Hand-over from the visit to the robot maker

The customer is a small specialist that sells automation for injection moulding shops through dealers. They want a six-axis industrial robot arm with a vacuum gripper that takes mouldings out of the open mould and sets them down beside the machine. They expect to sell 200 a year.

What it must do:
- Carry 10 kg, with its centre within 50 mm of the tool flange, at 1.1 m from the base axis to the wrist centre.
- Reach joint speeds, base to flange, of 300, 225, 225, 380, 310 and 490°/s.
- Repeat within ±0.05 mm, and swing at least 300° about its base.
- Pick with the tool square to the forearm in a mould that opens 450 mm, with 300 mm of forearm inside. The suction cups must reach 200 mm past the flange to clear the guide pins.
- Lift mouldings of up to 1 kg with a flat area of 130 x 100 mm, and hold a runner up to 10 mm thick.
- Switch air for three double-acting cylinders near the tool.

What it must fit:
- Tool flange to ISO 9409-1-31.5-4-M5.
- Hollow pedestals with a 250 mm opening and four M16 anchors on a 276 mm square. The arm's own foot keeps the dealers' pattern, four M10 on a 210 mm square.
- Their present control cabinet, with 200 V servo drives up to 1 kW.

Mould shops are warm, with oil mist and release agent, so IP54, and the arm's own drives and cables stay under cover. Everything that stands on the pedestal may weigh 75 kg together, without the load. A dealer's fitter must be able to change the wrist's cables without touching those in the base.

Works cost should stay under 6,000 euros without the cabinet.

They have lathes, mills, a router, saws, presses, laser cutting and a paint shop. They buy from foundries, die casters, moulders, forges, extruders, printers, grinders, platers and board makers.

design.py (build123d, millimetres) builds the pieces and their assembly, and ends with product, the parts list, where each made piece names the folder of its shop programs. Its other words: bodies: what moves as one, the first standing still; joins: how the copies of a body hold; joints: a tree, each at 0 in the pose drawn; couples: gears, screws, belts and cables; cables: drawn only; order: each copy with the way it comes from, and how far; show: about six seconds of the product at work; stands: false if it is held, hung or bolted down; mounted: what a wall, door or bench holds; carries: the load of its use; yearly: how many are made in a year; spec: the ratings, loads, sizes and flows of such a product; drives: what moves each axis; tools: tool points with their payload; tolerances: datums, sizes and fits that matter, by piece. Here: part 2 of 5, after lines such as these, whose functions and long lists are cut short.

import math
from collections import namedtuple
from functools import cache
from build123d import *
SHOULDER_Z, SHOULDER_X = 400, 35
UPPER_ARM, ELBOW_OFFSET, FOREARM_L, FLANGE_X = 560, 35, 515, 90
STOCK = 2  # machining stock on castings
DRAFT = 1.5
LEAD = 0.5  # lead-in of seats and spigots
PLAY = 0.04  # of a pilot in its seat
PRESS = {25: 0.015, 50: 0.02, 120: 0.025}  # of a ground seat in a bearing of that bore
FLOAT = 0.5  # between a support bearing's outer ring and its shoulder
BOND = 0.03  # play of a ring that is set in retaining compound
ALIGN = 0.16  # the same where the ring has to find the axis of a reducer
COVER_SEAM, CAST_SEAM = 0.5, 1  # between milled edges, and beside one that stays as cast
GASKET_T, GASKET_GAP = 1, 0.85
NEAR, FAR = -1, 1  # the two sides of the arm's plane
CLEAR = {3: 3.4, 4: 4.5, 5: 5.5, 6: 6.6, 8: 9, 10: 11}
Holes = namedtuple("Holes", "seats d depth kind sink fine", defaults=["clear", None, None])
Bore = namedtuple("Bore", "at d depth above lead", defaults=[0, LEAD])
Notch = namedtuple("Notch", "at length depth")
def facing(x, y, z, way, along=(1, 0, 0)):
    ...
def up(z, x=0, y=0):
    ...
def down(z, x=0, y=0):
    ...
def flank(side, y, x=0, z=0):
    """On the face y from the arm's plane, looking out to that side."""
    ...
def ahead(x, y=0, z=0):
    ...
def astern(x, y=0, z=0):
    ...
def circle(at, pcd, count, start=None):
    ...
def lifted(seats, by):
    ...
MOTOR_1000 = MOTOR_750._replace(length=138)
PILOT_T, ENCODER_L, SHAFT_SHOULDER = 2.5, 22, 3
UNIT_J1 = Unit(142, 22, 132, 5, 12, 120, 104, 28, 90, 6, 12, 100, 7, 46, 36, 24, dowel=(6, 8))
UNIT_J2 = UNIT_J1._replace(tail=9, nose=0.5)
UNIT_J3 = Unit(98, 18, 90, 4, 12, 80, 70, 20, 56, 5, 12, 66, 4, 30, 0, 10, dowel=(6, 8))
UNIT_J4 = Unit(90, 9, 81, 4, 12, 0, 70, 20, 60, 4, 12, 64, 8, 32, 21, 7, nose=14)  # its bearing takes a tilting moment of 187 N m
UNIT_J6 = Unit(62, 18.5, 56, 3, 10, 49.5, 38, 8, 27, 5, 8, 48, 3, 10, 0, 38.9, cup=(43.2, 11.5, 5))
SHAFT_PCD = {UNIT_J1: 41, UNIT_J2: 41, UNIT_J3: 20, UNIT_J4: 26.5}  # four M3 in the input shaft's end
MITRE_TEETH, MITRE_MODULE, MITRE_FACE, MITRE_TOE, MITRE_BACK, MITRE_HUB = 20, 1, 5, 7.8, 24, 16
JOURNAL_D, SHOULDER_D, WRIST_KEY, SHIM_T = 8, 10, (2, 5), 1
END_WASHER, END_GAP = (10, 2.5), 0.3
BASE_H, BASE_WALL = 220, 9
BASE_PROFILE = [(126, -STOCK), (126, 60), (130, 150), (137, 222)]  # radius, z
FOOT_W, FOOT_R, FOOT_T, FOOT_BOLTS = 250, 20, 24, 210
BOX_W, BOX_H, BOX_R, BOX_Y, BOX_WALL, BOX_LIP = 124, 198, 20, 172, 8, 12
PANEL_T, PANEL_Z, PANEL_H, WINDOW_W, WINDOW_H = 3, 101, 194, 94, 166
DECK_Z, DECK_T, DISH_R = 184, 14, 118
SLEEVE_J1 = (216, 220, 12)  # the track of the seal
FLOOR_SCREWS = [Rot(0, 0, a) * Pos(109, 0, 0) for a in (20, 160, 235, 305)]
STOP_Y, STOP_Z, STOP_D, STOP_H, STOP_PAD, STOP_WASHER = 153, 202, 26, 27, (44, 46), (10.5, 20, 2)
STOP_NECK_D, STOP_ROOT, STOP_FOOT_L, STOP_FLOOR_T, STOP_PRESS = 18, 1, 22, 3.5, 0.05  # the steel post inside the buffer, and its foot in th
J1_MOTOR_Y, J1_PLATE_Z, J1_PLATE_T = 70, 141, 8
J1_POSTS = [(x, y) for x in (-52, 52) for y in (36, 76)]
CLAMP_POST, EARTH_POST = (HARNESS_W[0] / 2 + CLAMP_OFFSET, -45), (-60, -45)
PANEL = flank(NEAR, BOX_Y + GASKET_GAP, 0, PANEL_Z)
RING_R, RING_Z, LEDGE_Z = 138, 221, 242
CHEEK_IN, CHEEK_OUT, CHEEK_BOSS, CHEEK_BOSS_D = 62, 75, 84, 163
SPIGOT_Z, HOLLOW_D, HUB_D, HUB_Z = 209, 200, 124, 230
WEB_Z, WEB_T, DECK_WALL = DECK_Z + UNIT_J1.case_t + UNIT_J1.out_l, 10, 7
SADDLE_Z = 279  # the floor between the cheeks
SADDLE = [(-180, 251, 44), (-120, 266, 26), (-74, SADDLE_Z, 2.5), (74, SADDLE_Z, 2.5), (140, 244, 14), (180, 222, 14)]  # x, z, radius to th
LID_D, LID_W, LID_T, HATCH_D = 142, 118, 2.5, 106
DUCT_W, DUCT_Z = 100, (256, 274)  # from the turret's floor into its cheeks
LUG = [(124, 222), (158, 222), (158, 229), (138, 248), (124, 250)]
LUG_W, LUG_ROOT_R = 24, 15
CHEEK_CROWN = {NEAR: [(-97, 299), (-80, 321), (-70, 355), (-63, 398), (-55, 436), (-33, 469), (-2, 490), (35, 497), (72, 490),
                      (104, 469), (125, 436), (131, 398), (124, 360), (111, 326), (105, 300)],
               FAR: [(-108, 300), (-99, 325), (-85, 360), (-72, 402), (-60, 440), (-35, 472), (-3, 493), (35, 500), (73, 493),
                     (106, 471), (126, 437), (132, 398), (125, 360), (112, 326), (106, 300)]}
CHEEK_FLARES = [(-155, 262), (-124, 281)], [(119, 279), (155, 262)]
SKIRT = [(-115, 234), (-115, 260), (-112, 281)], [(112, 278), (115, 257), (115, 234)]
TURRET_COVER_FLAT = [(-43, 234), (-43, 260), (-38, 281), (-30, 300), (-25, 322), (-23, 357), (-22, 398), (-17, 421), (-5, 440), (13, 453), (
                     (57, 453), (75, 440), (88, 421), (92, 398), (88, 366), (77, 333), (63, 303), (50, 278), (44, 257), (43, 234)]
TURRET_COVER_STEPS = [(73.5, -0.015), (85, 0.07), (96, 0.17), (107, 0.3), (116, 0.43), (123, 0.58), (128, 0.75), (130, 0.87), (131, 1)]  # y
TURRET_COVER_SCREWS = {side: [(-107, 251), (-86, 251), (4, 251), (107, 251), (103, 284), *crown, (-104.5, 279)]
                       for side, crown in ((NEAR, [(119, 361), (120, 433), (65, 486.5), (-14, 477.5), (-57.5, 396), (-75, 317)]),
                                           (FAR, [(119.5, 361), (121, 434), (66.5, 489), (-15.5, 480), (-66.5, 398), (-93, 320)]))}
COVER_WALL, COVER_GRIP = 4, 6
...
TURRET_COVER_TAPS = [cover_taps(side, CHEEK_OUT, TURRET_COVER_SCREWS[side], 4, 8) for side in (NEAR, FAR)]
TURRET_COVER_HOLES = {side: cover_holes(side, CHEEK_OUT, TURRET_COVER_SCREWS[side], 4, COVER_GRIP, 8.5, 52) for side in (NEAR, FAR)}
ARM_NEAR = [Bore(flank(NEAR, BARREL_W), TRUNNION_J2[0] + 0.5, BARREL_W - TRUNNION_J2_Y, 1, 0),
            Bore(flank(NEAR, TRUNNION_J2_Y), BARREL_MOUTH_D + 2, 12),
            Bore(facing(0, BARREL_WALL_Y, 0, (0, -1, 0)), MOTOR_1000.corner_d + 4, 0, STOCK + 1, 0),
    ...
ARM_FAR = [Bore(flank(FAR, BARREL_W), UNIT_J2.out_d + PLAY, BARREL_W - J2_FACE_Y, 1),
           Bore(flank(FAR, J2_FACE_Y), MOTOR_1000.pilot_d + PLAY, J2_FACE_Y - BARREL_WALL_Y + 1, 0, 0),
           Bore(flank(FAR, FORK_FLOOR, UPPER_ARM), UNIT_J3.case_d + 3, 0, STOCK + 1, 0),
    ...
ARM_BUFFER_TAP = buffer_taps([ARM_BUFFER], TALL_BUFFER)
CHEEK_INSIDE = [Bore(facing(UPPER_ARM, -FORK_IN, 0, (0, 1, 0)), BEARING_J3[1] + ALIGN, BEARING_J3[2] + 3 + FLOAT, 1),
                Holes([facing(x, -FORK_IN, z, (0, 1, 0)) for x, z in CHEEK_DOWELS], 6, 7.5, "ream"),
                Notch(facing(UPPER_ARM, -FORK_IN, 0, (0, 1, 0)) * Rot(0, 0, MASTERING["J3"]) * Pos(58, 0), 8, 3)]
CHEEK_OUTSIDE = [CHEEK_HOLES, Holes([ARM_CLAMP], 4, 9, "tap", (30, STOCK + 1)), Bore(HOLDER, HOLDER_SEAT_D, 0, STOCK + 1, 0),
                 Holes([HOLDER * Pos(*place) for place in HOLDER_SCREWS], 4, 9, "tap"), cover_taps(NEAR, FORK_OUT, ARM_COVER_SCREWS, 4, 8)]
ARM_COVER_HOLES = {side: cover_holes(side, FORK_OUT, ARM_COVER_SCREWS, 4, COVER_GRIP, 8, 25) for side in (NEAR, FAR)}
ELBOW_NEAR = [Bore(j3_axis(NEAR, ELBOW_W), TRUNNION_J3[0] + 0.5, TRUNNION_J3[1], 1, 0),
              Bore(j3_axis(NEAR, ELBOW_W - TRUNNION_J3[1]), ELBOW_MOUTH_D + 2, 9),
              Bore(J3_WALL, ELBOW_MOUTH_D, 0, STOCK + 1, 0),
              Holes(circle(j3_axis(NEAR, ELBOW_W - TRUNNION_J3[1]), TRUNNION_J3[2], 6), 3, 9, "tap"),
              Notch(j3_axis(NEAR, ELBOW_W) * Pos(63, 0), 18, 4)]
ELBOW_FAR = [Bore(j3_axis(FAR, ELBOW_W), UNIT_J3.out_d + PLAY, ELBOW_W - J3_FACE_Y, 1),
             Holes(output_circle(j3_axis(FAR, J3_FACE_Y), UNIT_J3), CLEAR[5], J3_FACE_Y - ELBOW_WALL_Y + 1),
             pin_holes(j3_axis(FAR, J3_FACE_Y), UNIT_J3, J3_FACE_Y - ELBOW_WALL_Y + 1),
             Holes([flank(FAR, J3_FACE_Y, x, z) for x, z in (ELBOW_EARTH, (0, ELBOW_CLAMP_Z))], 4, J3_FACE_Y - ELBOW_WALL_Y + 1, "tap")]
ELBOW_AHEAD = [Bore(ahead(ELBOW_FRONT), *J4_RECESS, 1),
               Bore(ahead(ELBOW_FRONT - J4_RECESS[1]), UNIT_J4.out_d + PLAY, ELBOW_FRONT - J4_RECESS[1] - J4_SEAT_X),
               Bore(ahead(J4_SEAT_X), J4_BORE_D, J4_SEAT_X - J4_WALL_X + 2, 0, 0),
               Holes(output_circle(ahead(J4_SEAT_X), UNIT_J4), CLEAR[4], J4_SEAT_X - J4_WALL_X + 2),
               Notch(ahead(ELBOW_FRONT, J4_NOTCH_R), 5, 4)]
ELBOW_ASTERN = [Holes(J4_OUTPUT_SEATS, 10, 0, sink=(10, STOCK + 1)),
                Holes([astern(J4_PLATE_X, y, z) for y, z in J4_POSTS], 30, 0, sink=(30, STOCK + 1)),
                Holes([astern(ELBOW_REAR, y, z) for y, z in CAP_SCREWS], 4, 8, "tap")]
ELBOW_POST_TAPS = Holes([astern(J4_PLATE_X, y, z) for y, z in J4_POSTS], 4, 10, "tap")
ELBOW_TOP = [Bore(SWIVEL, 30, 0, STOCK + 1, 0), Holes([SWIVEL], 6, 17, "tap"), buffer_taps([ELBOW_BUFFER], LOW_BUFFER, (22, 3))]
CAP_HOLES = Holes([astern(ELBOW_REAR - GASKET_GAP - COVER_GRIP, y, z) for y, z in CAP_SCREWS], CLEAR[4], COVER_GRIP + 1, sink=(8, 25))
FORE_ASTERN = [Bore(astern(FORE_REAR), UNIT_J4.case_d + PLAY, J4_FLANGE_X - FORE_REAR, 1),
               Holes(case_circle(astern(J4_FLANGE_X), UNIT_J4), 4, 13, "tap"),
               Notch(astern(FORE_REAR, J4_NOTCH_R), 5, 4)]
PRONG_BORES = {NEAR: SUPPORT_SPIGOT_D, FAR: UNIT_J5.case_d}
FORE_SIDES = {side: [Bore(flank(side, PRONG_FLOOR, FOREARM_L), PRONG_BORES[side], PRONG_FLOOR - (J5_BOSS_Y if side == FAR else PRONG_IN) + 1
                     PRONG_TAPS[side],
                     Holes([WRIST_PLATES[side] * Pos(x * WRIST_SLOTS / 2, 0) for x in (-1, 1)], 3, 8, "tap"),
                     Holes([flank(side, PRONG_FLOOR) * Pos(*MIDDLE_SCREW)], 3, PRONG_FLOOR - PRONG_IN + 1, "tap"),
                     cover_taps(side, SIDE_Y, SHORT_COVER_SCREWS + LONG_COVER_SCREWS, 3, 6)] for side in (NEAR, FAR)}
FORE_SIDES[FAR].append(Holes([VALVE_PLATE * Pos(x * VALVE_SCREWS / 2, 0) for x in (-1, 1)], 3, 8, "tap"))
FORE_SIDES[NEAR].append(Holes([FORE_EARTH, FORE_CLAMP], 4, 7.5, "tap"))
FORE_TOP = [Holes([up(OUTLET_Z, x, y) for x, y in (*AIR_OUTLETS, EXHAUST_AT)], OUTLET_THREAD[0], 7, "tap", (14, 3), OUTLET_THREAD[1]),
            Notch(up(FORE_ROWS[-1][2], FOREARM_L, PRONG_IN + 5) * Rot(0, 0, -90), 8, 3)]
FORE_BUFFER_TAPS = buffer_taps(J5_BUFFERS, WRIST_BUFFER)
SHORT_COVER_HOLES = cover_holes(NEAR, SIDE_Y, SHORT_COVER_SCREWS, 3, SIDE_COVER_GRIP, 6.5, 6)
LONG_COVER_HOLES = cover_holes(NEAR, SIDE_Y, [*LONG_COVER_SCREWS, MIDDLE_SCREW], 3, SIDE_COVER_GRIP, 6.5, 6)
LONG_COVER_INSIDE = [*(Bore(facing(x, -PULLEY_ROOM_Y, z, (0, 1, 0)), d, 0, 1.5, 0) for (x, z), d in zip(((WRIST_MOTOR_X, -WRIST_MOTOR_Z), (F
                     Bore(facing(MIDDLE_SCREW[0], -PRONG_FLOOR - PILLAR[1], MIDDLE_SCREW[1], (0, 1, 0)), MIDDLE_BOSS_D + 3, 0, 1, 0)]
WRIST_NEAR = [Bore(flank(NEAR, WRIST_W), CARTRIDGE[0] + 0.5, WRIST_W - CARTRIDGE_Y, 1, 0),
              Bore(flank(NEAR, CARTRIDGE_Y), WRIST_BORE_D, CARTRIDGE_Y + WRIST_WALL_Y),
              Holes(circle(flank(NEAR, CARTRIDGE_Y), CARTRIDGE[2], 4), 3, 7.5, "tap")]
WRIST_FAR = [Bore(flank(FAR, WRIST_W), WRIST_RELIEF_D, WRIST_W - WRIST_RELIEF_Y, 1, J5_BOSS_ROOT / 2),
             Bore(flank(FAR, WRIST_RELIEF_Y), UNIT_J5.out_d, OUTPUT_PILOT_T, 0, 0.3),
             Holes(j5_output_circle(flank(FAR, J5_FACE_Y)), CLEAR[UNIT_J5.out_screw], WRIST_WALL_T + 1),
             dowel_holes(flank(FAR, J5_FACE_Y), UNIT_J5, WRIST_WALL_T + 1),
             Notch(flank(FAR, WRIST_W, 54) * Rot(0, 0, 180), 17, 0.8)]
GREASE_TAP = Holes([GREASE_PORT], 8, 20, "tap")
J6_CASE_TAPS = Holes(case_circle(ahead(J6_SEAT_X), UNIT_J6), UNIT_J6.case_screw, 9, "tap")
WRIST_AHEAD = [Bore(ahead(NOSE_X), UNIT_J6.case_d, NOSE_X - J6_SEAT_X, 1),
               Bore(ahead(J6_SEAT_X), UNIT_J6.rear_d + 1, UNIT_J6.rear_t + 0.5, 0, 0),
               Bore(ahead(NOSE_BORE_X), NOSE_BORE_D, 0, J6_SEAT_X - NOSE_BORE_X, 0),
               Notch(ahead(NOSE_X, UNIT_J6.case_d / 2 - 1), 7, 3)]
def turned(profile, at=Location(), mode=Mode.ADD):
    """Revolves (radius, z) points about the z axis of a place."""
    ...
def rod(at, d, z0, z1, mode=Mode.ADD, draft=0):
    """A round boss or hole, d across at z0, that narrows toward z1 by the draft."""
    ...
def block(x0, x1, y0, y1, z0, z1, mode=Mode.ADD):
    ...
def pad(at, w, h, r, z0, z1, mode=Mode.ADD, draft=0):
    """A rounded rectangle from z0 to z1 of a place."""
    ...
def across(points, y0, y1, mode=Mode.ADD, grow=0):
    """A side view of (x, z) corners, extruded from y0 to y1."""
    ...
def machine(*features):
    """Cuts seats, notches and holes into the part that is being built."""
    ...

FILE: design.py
# ---------------------------------------------------------------- sculpted bodies
def faired(rows, count):
    """Rows at even steps, on curves through the given ones that never overshoot."""
    steps = [math.hypot(b[0] - a[0], max(abs(v - u) for u, v in zip(a[1:5], b[1:5]))) for a, b in zip(rows, rows[1:])]
    rates = [[(v - u) / h for u, v in zip(a, b)] for a, b, h in zip(rows, rows[1:], steps)]
    slopes = [rates[0], *([2 * p * q / (p + q) if p * q > 0 else 0 for p, q in zip(a, b)] for a, b in zip(rates, rates[1:])), rates[-1]]
    out = []
    for i in range(count):
        s, k = i * sum(steps) / (count - 1), 0
        while k < len(steps) - 1 and s > steps[k]:
            s, k = s - steps[k], k + 1
        t, h = s / steps[k], steps[k]
        out.append([(1 + 2 * t) * (1 - t) ** 2 * a + t * (1 - t) ** 2 * h * p + t * t * (3 - 2 * t) * b + t * t * (t - 1) * h * q
                    for a, b, p, q in zip(rows[k], rows[k + 1], slopes[k], slopes[k + 1])])
    return out


def limb_section(x, z0, z1, near_w, far_w, r):
    """A rounded rectangle whose top and bottom fall away from the parting at y = 0."""
    lean, edges = math.radians(DRAFT + 0.5), []
    r = min(r, near_w - 0.8, far_w - 0.8, (z1 - z0) / 2 - 1)
    for side, w, (first, last) in ((1, far_w, (z1, z0)), (-1, near_w, (z0, z1))):
        arcs = []
        for z, way in ((first, side), (last, -side)):
            centre = z - way * ((w - r) * math.tan(lean) + r / math.cos(lean))
            arcs.append([Vector(x, side * (w - r + r * math.sin(a)), centre + way * r * math.cos(a)) for a in (lean, math.pi / 4, math.pi / 2)])
        edges += [Edge.make_line((x, 0, first), arcs[0][0]), Edge.make_three_point_arc(*arcs[0]), Edge.make_line(arcs[0][2], arcs[1][2]),
                  Edge.make_three_point_arc(*arcs[1][::-1]), Edge.make_line(arcs[1][0], (x, 0, last))]
    return Wire(edges)


def limb(rows, start=False, end=False, count=22):
    """A link lofted along x through its rows; start and end close it with half a barrel about y."""
    body = Solid.make_loft([limb_section(*row) for row in faired(rows, count)])
    for wanted, row, way in ((start, rows[0], -1), (end, rows[-1], 1)):
        if wanted:
            half = Face(limb_section(*row)).split(Plane.XY, Keep.TOP)
            body = body.fuse(Solid.revolve(half, 180, Axis((row[0], 0, 0), (0, way, 0))))
    return body


def hollowed(rows, wall):
    return [(x, z0 + wall, z1 - wall, near_w - wall, far_w - wall, max(r - wall, 3)) for x, z0, z1, near_w, far_w, r in rows]


def inset(points, by, closed=True):
    """The points of an anticlockwise outline, moved inward."""
    count, out = len(points), []
    for k, (x, z) in enumerate(points):
        (ax, az), (bx, bz) = (points[(k + s) % count if closed else min(max(k + s, 0), count - 1)] for s in (-1, 1))
        before, after = Vector(x - ax, z - az), Vector(bx - x, bz - z)
        way = sum((v.normalized() for v in (before, after) if v.length), Vector()).normalized()
        out.append((x - way.Y * by, z + way.X * by))
    return out


def outline(points, y, closed=True):
    """A side view through (x, z) points; an open one is closed by a line."""
    spots = [Vector(x, y, z) for x, z in points]
    if closed:
        return Wire([Edge.make_spline(spots, periodic=True, parameters=list(range(len(spots) + 1)))])
    return Wire([Edge.make_spline(spots, parameters=list(range(len(spots)))), Edge.make_line(spots[-1], spots[0])])


def drafted(points, y0, y1, closed=True, draft=DRAFT):
    """A wall that has the outline at y1, and grows toward y0 by the draft."""
    grown = inset(points, -abs(y1 - y0) * math.tan(math.radians(draft)), closed)
    return Solid.make_loft([outline(grown, y0, closed), outline(points, y1, closed)], ruled=True)


def both_halves(near_view, far_view, reach, closed=True):
    """A body drafted both ways from the parting at y = 0; the far view is the larger."""
    widest = inset(far_view, -reach * math.tan(math.radians(DRAFT)), closed)
    return Solid.make_loft([outline(near_view, -reach, closed), outline(widest, 0, closed), outline(far_view, reach, closed)], ruled=True)


def ridged(w, y0, y1, z0, z1, mode=Mode.ADD):
    """A block w wide whose four long faces fall away from the parting at x = 0."""
    rise = w / 2 * math.tan(math.radians(DRAFT))
    rims = [Wire.make_polygon([(x, y0 - g, z0 - g), (x, y1 + g, z0 - g), (x, y1 + g, z1 + g), (x, y0 - g, z1 + g)]) for x, g in ((-w / 2, 0), (0, rise), (w / 2, 0))]
    add(Solid.make_loft(rims, ruled=True), mode=mode)


# ---------------------------------------------------------------- base
def base_barrel(wall, top):
    with BuildPart() as barrel:
        with BuildSketch(Plane.XZ):
            with BuildLine():
                foot, *flare = [(r - wall, z - wall * (z < 0)) for r, z in BASE_PROFILE]
                ThreePointArc(*flare)
                Polyline(flare[0], foot, (0, foot[1]), (0, flare[-1][1]), flare[-1])
            make_face()
        revolve(axis=Axis.Z)
        if wall:
            split(bisect_by=Plane.XY.offset(top), keep=Keep.BOTTOM)
    return barrel.part


@cache
def base_outside():
    with BuildPart() as foot:
        ridged(FOOT_W, -FOOT_W / 2, FOOT_W / 2, -STOCK, FOOT_T)
        fillet([edge for edge in foot.edges().filter_by(Axis.Z) if abs(edge.center().X) > 1], FOOT_R)
    with BuildPart() as box:
        ridged(BOX_W, -BOX_Y - STOCK, 0, -STOCK, BOX_H)
        fillet([edge for edge in box.edges().filter_by(Axis.Y) if abs(edge.center().X) > 1 and edge.center().Z > 0], BOX_R)
    with BuildPart() as stop:
        ridged(STOP_PAD[0], STOCK - BOX_Y, STOCK - BOX_Y + STOP_PAD[1], BOX_H - 2, STOP_Z + STOCK)
        fillet([edge for edge in stop.edges().filter_by(Axis.Z) if abs(edge.center().X) > 1], STOP_D / 2 + 4)
    with BuildPart() as part:
        add([base_barrel(0, BASE_H), foot.part, box.part, stop.part])
    return part.part


@cache
def base_room():
    top, floor = BASE_H + 8, DECK_Z - DECK_T
    with BuildPart() as part:
        add(base_barrel(BASE_WALL, floor))
        pad(flank(NEAR, 0, 0, BOX_H / 2), BOX_W - 2 * BOX_WALL, BOX_H - 2 * BOX_WALL, BOX_R - BOX_WALL, 100, BOX_Y - BOX_LIP)
        rod(up(0), 2 * (DISH_R + BASE_WALL), floor, top, Mode.SUBTRACT)
        pad(PANEL, WINDOW_W, WINDOW_H, 16, -BOX_LIP - 3, 8)
        pad(up(0, 0, -DISH_R), STOP_PAD[0], 2 * (BOX_Y - DISH_R - STOCK), 10, STOP_Z - STOP_FOOT_L - STOP_FLOOR_T, BOX_H, Mode.SUBTRACT)
        seat, bore = UNIT_J1.case_d / 2 + 5, UNIT_J1.rear_d / 2 - STOCK
        turned([(0, floor), (bore, floor), (bore, DECK_Z + STOCK), (seat, DECK_Z + STOCK), (seat + 4, DECK_Z - 4), (DISH_R, DECK_Z - 4), (DISH_R + 8, DECK_Z + 10),
                (DISH_R + 8, BASE_H - 20), (DISH_R, BASE_H - 14), (DISH_R, top), (0, top)])
        for x, y in (*J1_POSTS, CLAMP_POST, EARTH_POST):
            rod(up(0, x, y), 20, floor, J1_PLATE_Z - STOCK, Mode.SUBTRACT, 3)
        for seat in FLOOR_SCREWS:
            pad(seat * Pos(6, 0), 28, 18, 8, -12, 20, Mode.SUBTRACT)
    return part.part


def make_base():
    with BuildPart() as part:
        add(base_outside())
        add(base_room(), mode=Mode.SUBTRACT)
        block(-200, 200, -BOX_Y, 200, 0, BASE_H, Mode.INTERSECT)
        machine(*BASE_TOP, *BASE_BOTTOM, *BASE_REAR)
    return part.part


# ---------------------------------------------------------------- turret
def cheek_view(side):
    rear, front = CHEEK_FLARES
    return [(front[-1][0] + 6, RING_Z - 20), *front[::-1], *CHEEK_CROWN[side][::-1], *rear[::-1], (rear[0][0] - 6, RING_Z - 20)]


def saddle_section(x, z, r):
    with BuildSketch(Plane.YZ.offset(x)) as trough:
        with Locations((0, z)):
            Rectangle(2 * CHEEK_IN, SHOULDER_Z + 120 - z, align=(Align.CENTER, Align.MIN))
        fillet(trough.vertices().group_by(Axis.Y)[0], r)
    return trough.sketch.face().outer_wire()


@cache
def stop_lug():
    """It meets the J1 stop with a flank, which runs out into the ring."""
    reach = LUG_W / 2 + LUG_ROOT_R
    x = math.sqrt((RING_R - 0.5 + LUG_ROOT_R) ** 2 - reach ** 2)
    with BuildPart() as part:
        add(Solid.make_loft([Wire.make_polygon([(u, y, z) for u, z in inset(LUG, abs(y) / 20)]) for y in (-reach, 0, reach)], ruled=True))
        with BuildSketch(Plane.XY.offset(RING_Z)):
            with Locations((x + LUG_ROOT_R, -reach), (x + LUG_ROOT_R, reach)):
                SlotCenterToCenter(2 * LUG_ROOT_R, 2 * LUG_ROOT_R)
        extrude(amount=SADDLE_Z - RING_Z, mode=Mode.SUBTRACT)
    return part.part


@cache
def turret_outside():
    lean = RING_R * math.tan(math.radians(DRAFT))
    with BuildPart() as part:
        add(both_halves(cheek_view(NEAR), cheek_view(FAR), CHEEK_OUT + STOCK, closed=False))
        with BuildSketch(Plane.YZ):
            Polygon((-RING_R - 5, RING_Z - 9), (RING_R + 5, RING_Z - 9), (RING_R + 5, LEDGE_Z + 1), (0, LEDGE_Z + 1 + lean), (-RING_R - 5, LEDGE_Z + 1), align=None)
        extrude(amount=RING_R + 5, both=True)
        turned([(0, RING_Z - STOCK), (RING_R, RING_Z - STOCK), (RING_R, 300), (RING_R + 40, 340), (RING_R + 40, 520), (0, 520)], mode=Mode.INTERSECT)
        rod(up(0), SLEEVE_J1[0] + 2 * STOCK, RING_Z, SPIGOT_Z - STOCK)
        rod(j2_axis(FAR, 0), CHEEK_BOSS_D + 1, CHEEK_OUT, CHEEK_BOSS + STOCK)
        add(stop_lug())
    return part.part


@cache
def turret_room():
    """The gap between the cheeks, and the cable chamber under its floor."""
    floor = WEB_Z + WEB_T + STOCK
    with BuildPart() as part:
        across([(-130, floor), (106, floor), (106, 253), *((x, z - DECK_WALL) for x, z, _ in SADDLE[3:1:-1]), (-130, 256)], -CHEEK_IN, CHEEK_IN)
        rod(up(0), 2 * (RING_R - 10), RING_Z, SADDLE_Z, Mode.INTERSECT)
        add(Solid.make_loft([saddle_section(*row) for row in SADDLE], ruled=True))
        add(stop_lug(), mode=Mode.SUBTRACT)
        rod(up(0), HATCH_D, floor + 1, SADDLE_Z + 1)
        pad(flank(FAR, 0, 0, sum(DUCT_Z) / 2), DUCT_W, DUCT_Z[1] - DUCT_Z[0], 6, CHEEK_IN - 2, CHEEK_OUT + STOCK)
        pad(flank(NEAR, 0, 0, sum(DUCT_Z) / 2), DUCT_W, DUCT_Z[1] - DUCT_Z[0], 6, CHEEK_IN - 2, CHEEK_OUT + STOCK)
        rod(j2_axis(FAR, 0), SEAL_J2[1] - 6 - 2 * STOCK, 0, CHEEK_BOSS + STOCK)
        rod(j2_axis(NEAR, 0), RETAINER_D - 2 * STOCK, 0, CHEEK_OUT + STOCK)
    return part.part


@cache
def turret_underside():
    with BuildPart() as part:
        turned([(0, SPIGOT_Z - 8), (HOLLOW_D / 2, SPIGOT_Z - 8), (HOLLOW_D / 2, WEB_Z - 4), (HOLLOW_D / 2 - 4, WEB_Z), (HUB_D / 2 + 2, WEB_Z),
                (HUB_D / 2, HUB_Z - STOCK), (UNIT_J1.out_d / 2 - STOCK, HUB_Z - STOCK), (UNIT_J1.out_d / 2 - STOCK, WEB_Z - STOCK), (0, WEB_Z - STOCK)])
    return part.part


def make_turret():
    with BuildPart() as part:
        add(turret_outside())
        add([turret_room(), turret_underside()], mode=Mode.SUBTRACT)
        r = (SLEEVE_J1[0] - BOND) / 2
        turned([(0, 0), (RING_R + 4, 0), (RING_R + 4, RING_Z), (r, RING_Z), (r, SPIGOT_Z + 1), (r - 1, SPIGOT_Z), (0, SPIGOT_Z)], mode=Mode.SUBTRACT)
        for side in (NEAR, FAR):
            with BuildSketch(Plane.XZ.offset(-side * CHEEK_OUT)):
                with Locations((0, LEDGE_Z)):
                    Rectangle(400, 300, align=(Align.CENTER, Align.MIN))
                if side == FAR:
                    with Locations((SHOULDER_X, SHOULDER_Z)):
                        Circle(CHEEK_BOSS_D / 2, mode=Mode.SUBTRACT)
            extrude(amount=RING_R, dir=(0, side, 0), mode=Mode.SUBTRACT)
        rod(j2_axis(FAR, CHEEK_BOSS), CHEEK_BOSS_D + 10, 0, 10, Mode.SUBTRACT)
        machine(*TURRET_BOTTOM, *TURRET_TOP, *TURRET_SIDES[NEAR], *TURRET_SIDES[FAR], *TURRET_COVER_TAPS, *TURRET_BUFFER_TAPS)
    return part.part


def turret_cover_view(side, y, share, wall=0):
    """Above, the cover tapers to its flat; below, its skirt follows the turret's ring."""
    chord = lambda depth: math.sqrt(RING_R ** 2 - depth ** 2)
    skirt = (chord(CHEEK_OUT + 1) - chord(y)) / (chord(CHEEK_OUT + 1) - chord(TURRET_COVER_STEPS[-1][0]))
    points = []
    for (x, z), (u, v) in zip([*SKIRT[0], *CHEEK_CROWN[side], *SKIRT[1]], TURRET_COVER_FLAT):
        low = min(max((330 - z) / 60, 0), 1)
        k = share + (skirt - share) * low
        points.append((x + (u - x) * k, z + (v - z) * k))
    return inset(points[::-1], wall, closed=False)


def turret_cover_body(side, wall=0):
    views = [outline(turret_cover_view(side, y, share, wall * (1.05 - 0.45 * share)), side * (y - wall * (0.3 + 0.7 * share)), closed=False) for y, share in TURRET_COVER_STEPS]
    lean = math.tan(math.radians(DRAFT - 0.3))
    return Solid.make_loft(views).split(Plane((0, side * CHEEK_OUT, LEDGE_Z + CAST_SEAM + wall), z_dir=(0, -side * lean, 1)), Keep.TOP)


def turret_cover_room(side):
    with BuildPart() as room:
        add(turret_cover_body(side, COVER_WALL))
        for x, z in TURRET_COVER_SCREWS[side]:
            rod(flank(side, 0, x, z), 17.5, RING_R, CHEEK_OUT - 8, Mode.SUBTRACT, DRAFT)
    return room.part


@cache
def turret_cover_blank(side):
    return turret_cover_body(side).cut(turret_cover_room(side))


def finished_cover(blank, seam, *features):
    """A cast cover with its rim milled flat and its screw holes sunk."""
    with BuildPart() as part:
        add(blank)
        split(bisect_by=Plane(seam).offset(GASKET_GAP))
        machine(*features)
    return part.part


def make_turret_cover_near():
    return finished_cover(turret_cover_blank(NEAR), flank(NEAR, CHEEK_OUT), TURRET_COVER_HOLES[NEAR])


def make_turret_cover_far():
    return finished_cover(turret_cover_blank(FAR), flank(FAR, CHEEK_OUT), TURRET_COVER_HOLES[FAR])


# ---------------------------------------------------------------- upper arm
@cache
def arm_skin():
    return limb(ARM_ROWS, start=True).fuse(both_halves(FORK_OUTLINE, FORK_OUTLINE, FORK_OUT + STOCK))


def fork_pocket(side, floor):
    return drafted(inset(FORK_OUTLINE, FORK_RIM + 0.5), side * (FORK_OUT + STOCK + 1), side * floor, draft=2)


def notch_view():
    return [*NOTCH, (NOTCH[-1][0], -90), (660, -90), (660, NOTCH[0][1])]


@cache
def arm_outside():
    with BuildPart() as part:
        add(arm_skin())
        with BuildSketch(Plane.XY):
            Polygon((CHEEK_X + STOCK, -FORK_IN - STOCK), (660, -FORK_IN - STOCK), (660, -100), (CHEEK_X, -100), align=None)
        extrude(amount=150, both=True, mode=Mode.SUBTRACT)
        add(fork_pocket(FAR, FORK_FLOOR + STOCK), mode=Mode.SUBTRACT)
    return part.part


@cache
def arm_gap():
    """Between the cheeks, and where the near one is bolted on."""
    with BuildPart() as part:
        across(notch_view(), -FORK_OUT, FORK_IN)
        rod(flank(FAR, 0, UPPER_ARM), SEAL_J3[1] - 5 - 2 * STOCK, 0, FORK_FLOOR + STOCK)
    return part.part


@cache
def arm_room():
    with BuildPart() as part:
        add(limb(ARM_ROOM, start=True))
        across(notch_view(), -100, 100, Mode.SUBTRACT, ARM_WALL - 1)
        rod(flank(FAR, 0), UNIT_J2.out_d + 20, BARREL_WALL_Y - STOCK, BARREL_W, Mode.SUBTRACT)
        rod(flank(NEAR, 0), TRUNNION_J2[0] + 8, TRUNNION_J2_Y - 10, BARREL_W, Mode.SUBTRACT)
        for z, way in ((CHEEK_DOWELS[0][1], 1), (CHEEK_DOWELS[1][1], -1)):
            pad(flank(NEAR, 0, CHEEK_DOWELS[0][0], z + 6 * way), 64, 30, 8, FORK_IN - 21, FORK_IN, Mode.SUBTRACT)
        rod(HOSE_CLAMP, 16, -12, 0, Mode.SUBTRACT)
        rod(ARM_BUFFER, 14, -14, 0, Mode.SUBTRACT)
        rod(flank(NEAR, 0), BARREL_MOUTH_D - STOCK, 0, BARREL_W + 1)
        rod(flank(FAR, 0), MOTOR_1000.pilot_d - 2 * STOCK, 0, BARREL_W + 1)
        x, z, length, height = HAND_HOLE
        pad(flank(NEAR, 0, x - 8, z), length - 16, height, 20, 40, FORK_IN + STOCK)
        pad(J3_PLATE, J3_WINDOW[0], J3_WINDOW[0], J3_WINDOW[1], -J3_WINDOW[2], STOCK)
    return part.part


def make_upper_arm():
    with BuildPart() as part:
        add(arm_outside())
        add([arm_gap(), arm_room()], mode=Mode.SUBTRACT)
        block(CHEEK_X, 660, -FORK_IN, -100, -150, 150, Mode.SUBTRACT)
        split(bisect_by=Plane.XZ.offset(-FORK_OUT))
        split(bisect_by=Plane(ahead(GATE_FLAT_X)))
        machine(*ARM_NEAR, *ARM_FAR, ARM_BUFFER_TAP)
    return part.part


@cache
def cheek_blank():
    with BuildPart() as part:
        add(arm_skin())
        with BuildSketch(Plane.XY):
            Polygon((CHEEK_X - STOCK - 1, STOCK - FORK_IN), (660, STOCK - FORK_IN), (660, -100), (CHEEK_X, -100), align=None)
        extrude(amount=150, both=True, mode=Mode.INTERSECT)
        add(fork_pocket(NEAR, CHEEK_FLOOR + STOCK), mode=Mode.SUBTRACT)
        x, z, d = CHEEK_DUCT
        rod(flank(NEAR, 0, x, z), d + 2, FORK_OUT, FORK_IN - STOCK - 1, Mode.SUBTRACT, 3)
        rod(flank(NEAR, 0, UPPER_ARM), BEARING_J3[1] - 6, FORK_OUT, FORK_IN - STOCK - 1, Mode.SUBTRACT, 3)
    return part.part


def make_arm_cheek():
    with BuildPart() as part:
        add(cheek_blank())
        block(CHEEK_X + COVER_SEAM, 660, -FORK_IN, -FORK_OUT, -150, 150, Mode.INTERSECT)
        machine(*CHEEK_INSIDE, *CHEEK_OUTSIDE)
    return part.part

def arm_cover_body(side, wall=0):
    deepest = ARM_COVER_STEPS[-1][1]
    return Solid.make_loft([outline(inset(FORK_OUTLINE, by + wall * (1 - 0.7 * by / deepest)), side * (y - wall * (0.3 + 0.7 * by / deepest))) for y, by in ARM_COVER_STEPS])


def arm_cover_room(side):
    with BuildPart() as room:
        add(arm_cover_body(side, COVER_WALL))
        for x, z in ARM_COVER_SCREWS:
            rod(flank(side, 0, x, z), 15.5, ARM_COVER_STEPS[-1][0], FORK_OUT - 6, Mode.SUBTRACT, DRAFT)
    return room.part


@cache
def arm_cover_blank(side):
    return arm_cover_body(side).cut(arm_cover_room(side))


def make_arm_cover_near():
    return finished_cover(arm_cover_blank(NEAR), flank(NEAR, FORK_OUT), ARM_COVER_HOLES[NEAR])


def make_arm_cover_far():
    return finished_cover(arm_cover_blank(FAR), flank(FAR, FORK_OUT), ARM_COVER_HOLES[FAR])


# ---------------------------------------------------------------- elbow
@cache
def elbow_outside():
    with BuildPart() as part:
        add(limb(ELBOW_ROWS, count=14))
        for side in (NEAR, FAR):
            rod(j3_axis(side, 0), ELBOW_BOSS_D, 30, ELBOW_W + STOCK, draft=DRAFT)
        rod(SWIVEL, 27, -8, STOCK, draft=15)
    return part.part


@cache
def elbow_room():
    with BuildPart() as part:
        add(limb(hollowed([(ELBOW_REAR - 8, *ELBOW_ROWS[0][1:]), *ELBOW_ROWS[1:]], ELBOW_WALL), count=14))
        block(J4_WALL_X - STOCK, 120, -60, 60, -110, 60, Mode.SUBTRACT)
        rod(j3_axis(FAR, 0), UNIT_J3.out_d + 12, ELBOW_WALL_Y - STOCK, ELBOW_W, Mode.SUBTRACT)
        rod(j3_axis(NEAR, 0), TRUNNION_J3[0] + 6, ELBOW_W - TRUNNION_J3[1] - 7, ELBOW_W, Mode.SUBTRACT)
        for y, z in J4_POSTS:
            pad(ahead(0, y * 1.25, z - 4), 28, 21, 6, J4_PLATE_X - STOCK, J4_WALL_X, Mode.SUBTRACT)
        for y, z in CAP_SCREWS:
            pad(ahead(0, y * 1.2, z + math.copysign(7, z)), 27, 27, 6, ELBOW_REAR - 9, ELBOW_REAR + 13, Mode.SUBTRACT)
        rod(SWIVEL, 16, -16, 0, Mode.SUBTRACT)
        rod(j3_axis(NEAR, 0), ELBOW_MOUTH_D - STOCK, 0, ELBOW_W + STOCK)
        for d, x in ((J4_BORE_D, J4_WALL_X - 3), (UNIT_J4.out_d, J4_SEAT_X + STOCK), (J4_RECESS[0], ELBOW_FRONT - J4_RECESS[1] + STOCK)):
            rod(ahead(0), d - 2 * STOCK, x, ELBOW_FRONT + 8)
    return part.part


def make_elbow_housing():
    with BuildPart() as part:
        add(elbow_outside())
        add(elbow_room(), mode=Mode.SUBTRACT)
        block(ELBOW_REAR, ELBOW_FRONT, -ELBOW_W, ELBOW_W, -150, 150, Mode.INTERSECT)
        machine(*ELBOW_NEAR, *ELBOW_FAR, *ELBOW_AHEAD, *ELBOW_ASTERN, ELBOW_POST_TAPS, *ELBOW_TOP)
    return part.part


def cap_body():
    return limb(CAP_ROWS, count=12)


def cap_room():
    inner = [(x + COVER_WALL * (0.3 + 0.14 * k), *rest) for k, (x, *rest) in enumerate(hollowed(CAP_ROWS, COVER_WALL))]
    with BuildPart() as room:
        add(limb(inner, count=12))
        for y, z in CAP_SCREWS:
            pad(astern(0, y * 1.2, z + math.copysign(7, z)), 31, 31, 8, 100, -ELBOW_REAR - 6, Mode.SUBTRACT, 3)
    return room.part


@cache
def cap_blank():
    return cap_body().cut(cap_room())


def make_elbow_cap():
    return finished_cover(cap_blank(), astern(ELBOW_REAR), CAP_HOLES)


# ---------------------------------------------------------------- forearm
@cache
def forearm_skin():
    return limb(FORE_ROWS, end=True, count=26)


def belt_bay(side, floor, grow=0):
    """The pocket of a prong, as a sketch on its floor."""
    start, height = BELT_BAY
    with BuildSketch(Plane(flank(side, floor))) as bay:
        with Locations(((start + FOREARM_L) / 2, 0)):
            RectangleRounded(FOREARM_L - start + 2 * grow, height + 2 * grow, 9 + grow)
        with Locations((FOREARM_L - height / 2, 0)):
            SlotCenterToCenter(height, height + 2 * grow)
    return bay.sketch


@cache
def forearm_outside():
    with BuildPart() as part:
        add(forearm_skin())
        for side in (NEAR, FAR):
            with BuildSketch(Plane.XY):
                Polygon((SHORT_COVER_X + STOCK, side * (SIDE_Y + STOCK)), (600, side * (SIDE_Y + STOCK)), (600, side * 70), (SHORT_COVER_X, side * 70), align=None)
            extrude(amount=80, both=True, mode=Mode.SUBTRACT)
            extrude(belt_bay(side, SIDE_Y + STOCK, -1.5), PRONG_FLOOR - SIDE_Y, taper=3, mode=Mode.SUBTRACT)
    return part.part


@cache
def forearm_gap():
    with BuildPart() as part:
        pad(up(0, THROAT_X + 80), 160, 2 * PRONG_IN, 8, -70, 70)
        r = J5_BOSS_D / 2
        turned([(0, J5_BOSS_Y), (r, J5_BOSS_Y), (r, PRONG_IN - J5_BOSS_ROOT), (r + J5_BOSS_ROOT, PRONG_IN), (0, PRONG_IN)], flank(FAR, 0, FOREARM_L), Mode.SUBTRACT)
        for side, d in PRONG_BORES.items():
            rod(flank(side, 0, FOREARM_L), d - 2 * STOCK, 0, PRONG_FLOOR + STOCK)
    return part.part


@cache
def forearm_room():
    with BuildPart() as part:
        add(limb(FORE_ROOM, count=20))
        rod(ahead(0), FORE_MOUTH_D, FORE_REAR - 8, FORE_ROOM[0][0] + 1)
        pad(flank(FAR, 0, VALVE_X), *VALVE_WINDOW, 8, -SIDE_Y - STOCK, SIDE_Y + STOCK)
        pad(flank(FAR, 0, WRIST_MOTOR_X), *MOTOR_WINDOW, 3, -SIDE_Y - STOCK, SIDE_Y + STOCK)
        for side in (NEAR, FAR):
            pad(flank(side, 0, LEAD_NOTCH[0], -side * WRIST_MOTOR_Z), *LEAD_NOTCH[1:], 4, 20, SIDE_Y + STOCK)
    return part.part


def make_forearm():
    with BuildPart() as part:
        add(forearm_outside())
        add([forearm_gap(), forearm_room()], mode=Mode.SUBTRACT)
        split(bisect_by=Plane(ahead(FORE_REAR)))
        for side in (NEAR, FAR):
            block(SHORT_COVER_X, 600, side * SIDE_Y, side * 70, -80, 80, Mode.SUBTRACT)
            extrude(belt_bay(side, PRONG_FLOOR), SIDE_Y - PRONG_FLOOR, mode=Mode.SUBTRACT)
        machine(*FORE_ASTERN, *FORE_SIDES[NEAR], *FORE_SIDES[FAR], *FORE_TOP, FORE_BUFFER_TAPS)
    return part.part


def side_cover_recess(long, y):
    if long:
        return belt_bay(NEAR, y, -1)
    with BuildSketch(Plane(flank(NEAR, y, VALVE_X))) as recess:
        RectangleRounded(LONG_COVER_X - SHORT_COVER_X - 9, BELT_BAY[1] - 4, 6)
    return recess.sketch


SIDE_RIM = SIDE_Y + GASKET_GAP - STOCK


def side_cover_body(long):
    x0, x1 = (LONG_COVER_X + CAST_SEAM / 2, 600) if long else (SHORT_COVER_X + CAST_SEAM, LONG_COVER_X - CAST_SEAM / 2)
    with BuildPart() as part:
        add(forearm_skin())
        with BuildSketch(Plane.XY):
            Polygon((x0, -SIDE_RIM), (x1, -SIDE_RIM), (x1 - 0.5, -70), (x0 + 0.5, -70), align=None)
        extrude(amount=80, both=True, mode=Mode.INTERSECT)
    return part.part


def side_cover_room(long):
    with BuildPart() as room:
        extrude(side_cover_recess(long, SIDE_RIM), SIDE_OUT - SIDE_COVER_WALL - SIDE_RIM, taper=3)
        if long:
            rod(flank(NEAR, 0, *MIDDLE_SCREW), MIDDLE_BOSS_D, SIDE_OUT, SIDE_RIM - 1, Mode.SUBTRACT, 3)
    return room.part


@cache
def side_cover_blank(long):
    return side_cover_body(long).cut(side_cover_room(long))


def make_valve_cover():
    return finished_cover(side_cover_blank(False), flank(NEAR, SIDE_Y), SHORT_COVER_HOLES)


def make_belt_cover():
    return finished_cover(side_cover_blank(True), flank(NEAR, SIDE_Y), LONG_COVER_HOLES, *LONG_COVER_INSIDE)


# ---------------------------------------------------------------- wrist
@cache
def wrist_outside():
    with BuildPart() as part:
        add(limb(WRIST_ROWS, start=True, count=12))
        rod(flank(FAR, 0), WRIST_RELIEF_D - 2 * STOCK, WRIST_W + STOCK + 1, WRIST_RELIEF_Y + STOCK, Mode.SUBTRACT, 3)
        pad(flank(NEAR, 0), 2 * WRIST_RELIEF_X, WRIST_RELIEF_D, 2, -WRIST_W - STOCK - 1, -WRIST_RELIEF_Y - STOCK, Mode.SUBTRACT, 3)
    return part.part


@cache
def wrist_room():
    with BuildPart() as part:
        rod(flank(NEAR, 0), WRIST_BORE_D - 2 * STOCK, STOCK - WRIST_WALL_Y, WRIST_W + STOCK)
        rod(ahead(0), NOSE_BORE_D - 2 * STOCK, NOSE_BORE_X + STOCK, NOSE_X)
        rod(ahead(0), UNIT_J6.case_d - 2 * STOCK - 1, J6_SEAT_X + STOCK, NOSE_X + 8)
    return part.part


def make_wrist_housing():
    with BuildPart() as part:
        add(wrist_outside())
        add(wrist_room(), mode=Mode.SUBTRACT)
        block(-50, NOSE_X, -WRIST_W, WRIST_W, -50, 50, Mode.INTERSECT)
        machine(*WRIST_NEAR, *WRIST_FAR, *WRIST_AHEAD, J6_CASE_TAPS, GREASE_TAP)
    return part.part


# ---------------------------------------------------------------- turned pieces
SUPPORT_BEARING_Y = PRONG_IN + 1
CARTRIDGE_END = SUPPORT_BEARING_Y + BEARING_J5[2] + 2 - CARTRIDGE_Y


def chamfered(points, *corners_to_break, by=LEAD):
    """A (radius, z) outline with the corners of these numbers broken."""
    out = []
    for k, point in enumerate(points):
        if k in corners_to_break:
            for other in (points[k - 1], points[(k + 1) % len(points)]):
                share = by / math.dist(point, other)
                out.append(tuple(a + (b - a) * share for a, b in zip(point, other)))
        else:
            out.append(point)
    return out


def seat_d(bearing):
    return bearing[0] + PRESS[bearing[0]]


def trunnion_profile(sizes, spigot_d, bearing, seat_z):
    flange, t, _, bore, shoulder = sizes
    seat, end = seat_d(bearing) / 2, seat_z + bearing[2]
    return chamfered([(bore / 2, -3), (spigot_d / 2, -3), (spigot_d / 2, 0), (flange / 2, 0), (flange / 2, t), (shoulder / 2, t),
                      (shoulder / 2, seat_z), (seat, seat_z), (seat, end), (bore / 2, end)], 0, 1, 4, 8, 9)


J2_BEARING_Z = CHEEK_BOSS - FLOAT - BEARING_J2[2] - TRUNNION_J2_Y
J3_BEARING_Z = TRUNNION_J3[1] + FORK_IN + 3 - ELBOW_W
# The J2 trunnion is set true to the reducer's axis with a dial gauge before it is screwed down
J2_TRUNNION_PROFILE = trunnion_profile(TRUNNION_J2, BARREL_MOUTH_D + 2 - ALIGN, BEARING_J2, J2_BEARING_Z)
J2_TRUNNION_HOLES = Holes(circle(up(TRUNNION_J2[1]), TRUNNION_J2[2], 8), CLEAR[4], TRUNNION_J2[1] + 1)
J2_TRUNNION_END = J2_BEARING_Z + BEARING_J2[2]
GUIDE_SCREWS = [Rot(0, 0, side * GUIDE_SCREW_AT) * Pos((TRUNNION_J2[3] + BEARING_J2[0]) / 4, 0) for side in (-1, 1)]
GUIDE_TAPS = Holes(lifted(GUIDE_SCREWS, J2_TRUNNION_END), 3, 6, "tap")
J3_TRUNNION_PROFILE = trunnion_profile(TRUNNION_J3, ELBOW_MOUTH_D + 2 - PLAY, BEARING_J3, J3_BEARING_Z)
J3_TRUNNION_HOLES = Holes(circle(up(TRUNNION_J3[1] - 2), TRUNNION_J3[2], 6), CLEAR[3], TRUNNION_J3[1], sink=(6.5, 3))


def turned_piece(profile, *holes):
    with BuildPart() as part:
        turned(profile)
        machine(*holes)
    return part.part


def make_j2_trunnion():
    return turned_piece(J2_TRUNNION_PROFILE, J2_TRUNNION_HOLES, GUIDE_TAPS)


def make_j3_trunnion():
    return turned_piece(J3_TRUNNION_PROFILE, J3_TRUNNION_HOLES)


RETAINER_LIP_Z, RETAINER_END = CHEEK_BOSS - 2 * FLOAT - BEARING_J2[2] - CHEEK_OUT, CHEEK_BOSS - CHEEK_OUT
RETAINER_PROFILE = chamfered([(RETAINER_LIP[0] / 2, RETAINER_LIP_Z - RETAINER_LIP[1]), (RETAINER_D / 2, RETAINER_LIP_Z - RETAINER_LIP[1]), (RETAINER_D / 2, 0),
                              (RETAINER_FLANGE / 2, 0), (RETAINER_FLANGE / 2, RETAINER_T), (RETAINER_D / 2, RETAINER_T), (RETAINER_D / 2, RETAINER_END),
                              ((BEARING_J2[1] + BOND) / 2, RETAINER_END), ((BEARING_J2[1] + BOND) / 2, RETAINER_LIP_Z), (RETAINER_LIP[0] / 2, RETAINER_LIP_Z)], 1, 7)
RETAINER_HOLES = [Holes(circle(up(RETAINER_T), RETAINER_PCD, 6, 45), CLEAR[4], RETAINER_T + 1),
                  Holes(circle(up(RETAINER_T), RETAINER_PCD, 2, 142), 5, RETAINER_T + 1, "tap"),
                  *(Bore(up(RETAINER_T, x - SHOULDER_X, z - SHOULDER_Z), 21, RETAINER_T + 0.5, 0, 0)
                    for x, z in TURRET_COVER_SCREWS[NEAR] if math.hypot(x - SHOULDER_X, z - SHOULDER_Z) < RETAINER_FLANGE / 2 + 10)]


def make_bearing_retainer():
    """Two jacking screws in its flange draw the bearing off the trunnion by the lip; the scallops clear the cover's bosses."""
    return turned_piece(RETAINER_PROFILE, *RETAINER_HOLES)


J2_HUB_Y = J2_FACE_Y - UNIT_J2.nose
J2_HUB_ENDS = (BARREL_WALL_Y + SHAFT_SHOULDER - J2_HUB_Y, J2_HUB[2] - J2_HUB[1])
J2_HUB_PROFILE = chamfered([(MOTOR_1000.shaft_d / 2, J2_HUB_ENDS[0]), (J2_HUB_NOSE / 2, J2_HUB_ENDS[0]), (J2_HUB_NOSE / 2, -J2_HUB[1]), (J2_HUB[0] / 2, -J2_HUB[1]),
                            (J2_HUB[0] / 2, 0), ((UNIT_J2.bore - PLAY) / 2, 0), ((UNIT_J2.bore - PLAY) / 2, J2_HUB_ENDS[1]), (MOTOR_1000.shaft_d / 2, J2_HUB_ENDS[1])], 0, 6, 7)
J2_HUB_HOLES = Holes(circle(down(-J2_HUB[1]), SHAFT_PCD[UNIT_J2], 4), CLEAR[3], J2_HUB[1] + 1)


def keyway(bore, key):
    """DIN 6885, broached to JS9 for an h9 key: a drive that reverses wants no more play."""
    block(0, key_top(bore, key) + KEY_PLAY, -key / 2, key / 2, -100, 100, Mode.SUBTRACT)


def make_j2_hub():
    with BuildPart() as part:
        turned(J2_HUB_PROFILE)
        keyway(MOTOR_1000.shaft_d, MOTOR_1000.key)
        machine(J2_HUB_HOLES)
    return part.part


def tube_profile(sizes):
    """Both mouths are flared for the cables."""
    d, bore, length, flange, t = sizes
    return chamfered([(bore / 2, -length), (d / 2, -length), (d / 2, 0), (flange / 2, 0), (flange / 2, t), (bore / 2, t)], 0, 5, by=1)


J1_TUBE_HOLES = Holes(circle(up(TUBE_J1[4]), J1_TUBE_PCD, 2, 0), CLEAR[3], TUBE_J1[4] + 1)
J4_TUBE_HOLES = Holes(circle(up(TUBE_J4[4]), J4_TUBE_PCD, 2, 0), CLEAR[3], TUBE_J4[4] + 1)


def make_j1_cable_tube():
    return turned_piece(tube_profile(TUBE_J1), J1_TUBE_HOLES)


def make_j4_cable_tube():
    return turned_piece(tube_profile(TUBE_J4), J4_TUBE_HOLES)


STOP_FOOT_R = (STOP_D + STOP_PRESS) / 2
STOP_PROFILE = chamfered([(0, -STOP_FOOT_L), (STOP_FOOT_R, -STOP_FOOT_L), (STOP_FOOT_R, 0), (STOP_NECK_D / 2 + STOP_ROOT, 0), (STOP_NECK_D / 2, STOP_ROOT),
                          (STOP_NECK_D / 2, STOP_H), (0, STOP_H)], 1, 5, by=1)
STOP_TAP = Holes([up(STOP_H)], 10, 12.5, "tap")


def make_stop_sleeve():
    """Takes J1's peak torque (2.6 kN) without harm. In a crash its ductile neck folds at 18 to 24 kN, while the turret's lug bears 30, and takes up the 380 J of the
    loaded arm at full speed in 50 degrees of bend; it is then drawn out by its thread, and renewed with its buffer."""
    return turned_piece(STOP_PROFILE, STOP_TAP)


CROSS_LIP_Z = CROSS_BEARINGS_Y[1] + BEARING_CROSS[2] - CARTRIDGE_Y
CROSS_SEAT_R = (BEARING_CROSS[1] + BOND) / 2
CARTRIDGE_PROFILE = chamfered([(CROSS_SEAT_R, -2.5), ((WRIST_BORE_D - PLAY) / 2, -2.5), ((WRIST_BORE_D - PLAY) / 2, 0), (CARTRIDGE[0] / 2, 0),
                               (CARTRIDGE[0] / 2, CARTRIDGE[1]), (BEARING_J5[0] / 2 + 1.5, CARTRIDGE[1]), (BEARING_J5[0] / 2 + 1.5, SUPPORT_BEARING_Y - CARTRIDGE_Y),
                               (seat_d(BEARING_J5) / 2, SUPPORT_BEARING_Y - CARTRIDGE_Y), (seat_d(BEARING_J5) / 2, CARTRIDGE_END),
                               (BEARING_CROSS[1] / 2 - 1, CARTRIDGE_END), (BEARING_CROSS[1] / 2 - 1, CROSS_LIP_Z), (CROSS_SEAT_R, CROSS_LIP_Z)], 0, 1, 8)
CARTRIDGE_HOLES = Holes(circle(up(CARTRIDGE[1]), CARTRIDGE[2], 4), CLEAR[3], CARTRIDGE[1] + 1)


def make_wrist_trunnion():
    """Carries the J5 support bearing outside and the J6 cross shaft inside."""
    return turned_piece(CARTRIDGE_PROFILE, CARTRIDGE_HOLES)


SUPPORT_CAP_IN = PRONG_IN + 0.5 - PRONG_FLOOR
SUPPORT_LIP_Z = SUPPORT_BEARING_Y + BEARING_J5[2] + FLOAT - PRONG_FLOOR
SUPPORT_CAP_PROFILE = chamfered([(BEARING_J5[1] / 2, SUPPORT_CAP_IN), ((SUPPORT_SPIGOT_D - PLAY) / 2, SUPPORT_CAP_IN), ((SUPPORT_SPIGOT_D - PLAY) / 2, 0),
                                 (SUPPORT_CAP_D / 2, 0), (SUPPORT_CAP_D / 2, SUPPORT_CAP_T), (BEARING_J5[1] / 2 - 1.5, SUPPORT_CAP_T),
                                 (BEARING_J5[1] / 2 - 1.5, SUPPORT_LIP_Z), (BEARING_J5[1] / 2, SUPPORT_LIP_Z)], 0, 1)
SUPPORT_CAP_HOLES = Holes(support_circle(up(SUPPORT_CAP_T)), CLEAR[3], SUPPORT_CAP_T + 1)


def make_support_cap():
    return turned_piece(SUPPORT_CAP_PROFILE, SUPPORT_CAP_HOLES)


CROSS_ENDS = (MITRE_TOE + END_GAP, WRIST_BELT_Y + WRIST_PULLEY.web - END_GAP)
CROSS_R = (JOURNAL_D - 0.01) / 2
CROSS_PROFILE = chamfered([(0, CROSS_ENDS[0]), (CROSS_R, CROSS_ENDS[0]), (CROSS_R, CROSS_BEARINGS_Y[0] + BEARING_CROSS[2]), (SHOULDER_D / 2, CROSS_BEARINGS_Y[0] + BEARING_CROSS[2]),
                           (SHOULDER_D / 2, CROSS_BEARINGS_Y[1]), (CROSS_R, CROSS_BEARINGS_Y[1]), (CROSS_R, CROSS_ENDS[1]), (0, CROSS_ENDS[1])], 1, 6, by=0.4)
CROSS_TIPS = [down(CROSS_ENDS[0]), up(CROSS_ENDS[1])]
CROSS_SPACER_L = WRIST_BELT_Y - CROSS_BEARINGS_Y[1] - BEARING_CROSS[2]
KEYSEAT_R, KEYSEAT_L = key_top(JOURNAL_D, WRIST_KEY[0]) - WRIST_KEY[0], WRIST_KEY[1] + 0.2


def end_taps(*tips):
    return Holes(list(tips), 3, 9, "tap")


def keyed_end(tip):
    """A keyseat on +x that runs out at a shaft's end, and the thread for the end screw."""
    with BuildSketch(Plane(tip * facing(KEYSEAT_R, 0, 0, (1, 0, 0), (0, 0, 1))), mode=Mode.PRIVATE) as seat:
        SlotCenterToCenter(2 * KEYSEAT_L, WRIST_KEY[0])
    extrude(seat.sketch, JOURNAL_D, mode=Mode.SUBTRACT)
    machine(end_taps(tip))


def make_cross_shaft():
    with BuildPart() as part:
        turned(CROSS_PROFILE)
        for tip in CROSS_TIPS:
            keyed_end(tip)
    return part.part


OUTPUT_PLATE_R, OUTPUT_PLATE_BORE = (OUTPUT_PLATE_D - PLAY) / 2, 14
OUTPUT_PLATE_PROFILE = chamfered([(UNIT_J6.out_d / 2, -OUTPUT_PILOT_T), (OUTPUT_PLATE_R, -OUTPUT_PILOT_T), (OUTPUT_PLATE_R, OUTPUT_PLATE_T), (UNIT_J6.out_d / 2, OUTPUT_PLATE_T),
                                  (UNIT_J6.out_d / 2, OUTPUT_PLATE_WEB), (OUTPUT_PLATE_BORE / 2, OUTPUT_PLATE_WEB), (OUTPUT_PLATE_BORE / 2, 0), (UNIT_J6.out_d / 2, 0)], 0, 1, 2, by=0.3)
OUTPUT_PLATE_HOLES = [Holes(output_circle(up(OUTPUT_PLATE_WEB), UNIT_J6), CLEAR[UNIT_J6.out_screw], OUTPUT_PLATE_WEB + 1),
                      Holes(circle(up(OUTPUT_PLATE_T), COLLAR_PCD, 6), 4, OUTPUT_PLATE_T + OUTPUT_PILOT_T + 1, "tap")]


def make_j6_output_plate():
    """Leads from the reducer's bolt circle, which lies under the ISO pattern, to one outside it."""
    return turned_piece(OUTPUT_PLATE_PROFILE, *OUTPUT_PLATE_HOLES)


FLANGE_T = FLANGE_X - J6_FACE_X - OUTPUT_PLATE_T
FLANGE_PROFILE = chamfered([(OUTPUT_PLATE_D / 2, -OUTPUT_PILOT_T), (COLLAR_D / 2, -OUTPUT_PILOT_T), (COLLAR_D / 2, COLLAR_T), ((ISO_PILOT - PLAY) / 2, COLLAR_T),
                            ((ISO_PILOT - PLAY) / 2, FLANGE_T), (ISO_RECESS / 2, FLANGE_T), (ISO_RECESS / 2, 0), (OUTPUT_PLATE_D / 2, 0)], 0, 1, 2, 4, 5, by=0.4)
COLLAR_HOLES = Holes(circle(up(COLLAR_T), COLLAR_PCD, 6), CLEAR[4], COLLAR_T + 1, "countersink", (9.1, 0.5))
FLANGE_HOLES = [Holes(circle(up(FLANGE_T), ISO_PCD, 4), 5, FLANGE_T + 1, "tap"),
                Holes(circle(up(FLANGE_T), ISO_PCD, 1, 90), ISO_DOWEL, FLANGE_T + 1, "ream"),
                Notch(up(COLLAR_T, COLLAR_D / 2 - 1), 4, 2)]
FLANGE_DOWEL_L = 16


def make_tool_flange():
    """ISO 9409-1-31.5-4-M5."""
    return turned_piece(FLANGE_PROFILE, COLLAR_HOLES, *FLANGE_HOLES)


ADAPTER_SKIRT = 5
ADAPTER_PROFILE = chamfered([(6, 0), (ISO_PILOT / 2, 0), (ISO_PILOT / 2, -ADAPTER_SKIRT), (ADAPTER_D / 2, -ADAPTER_SKIRT), (ADAPTER_D / 2, ADAPTER_T), (6, ADAPTER_T)], 2, 3, 4)
ADAPTER_HOLES = [Holes(circle(up(ADAPTER_T - 5.5), ISO_PCD, 4), CLEAR[5], ADAPTER_T, sink=(9.5, 6)),
                 Holes(circle(up(ADAPTER_T), ISO_PCD, 1, 90), ISO_DOWEL, ADAPTER_T + 1, "ream"),
                 Holes(circle(up(ADAPTER_T), ADAPTER_PCD, 4, 0), 5, ADAPTER_T + ADAPTER_SKIRT + 1, "tap")]


def make_gripper_adapter():
    return turned_piece(ADAPTER_PROFILE, *ADAPTER_HOLES)


# ---------------------------------------------------------------- pulleys
def pulley_profile(p):
    r, top = tip_r(p), p.teeth_z + p.belt.face
    steps = sorted([(p.teeth_z, top, r), (*p.rim, r + RIM_H), *([(*p.hub[1:], p.hub[0] / 2)] if p.hub else [])])
    outside = [point for z0, z1, radius in steps for point in ((radius, z0), (radius, z1))]
    low, high = outside[0][1], outside[-1][1]
    if not p.seat:
        recess = [((END_WASHER[0] + 1) / 2, high), ((END_WASHER[0] + 1) / 2, p.web), (p.bore / 2, p.web)] if p.web else [(p.bore / 2, high)]
        return chamfered([(p.bore / 2, low), *outside, *recess], 0, by=0.4)
    seat, recess = (p.seat[0] + PLAY) / 2, pulley_pcd(p) / 2 + 3.3
    return chamfered([(seat, low), *outside, (recess, high), (recess, p.web), (p.bore / 2, p.web), (p.bore / 2, 0), (seat, 0)], 0, by=0.4)


def pulley_pcd(p):
    return next(pcd for unit, pcd in SHAFT_PCD.items() if unit.shaft_d == p.seat[0] and (unit.bore > 0) == (p.bore > 15))


def pulley_holes(p):
    if p.seat:
        return Holes(circle(up(p.web), pulley_pcd(p), 4), CLEAR[3], p.web + 0.5)
    size, _, z = p.grub
    r = p.hub[0] / 2 if p.hub and z < p.hub[2] else tip_r(p)
    return Holes([ahead(r, 0, z)], size, r - p.bore / 2 + 1, "tap")
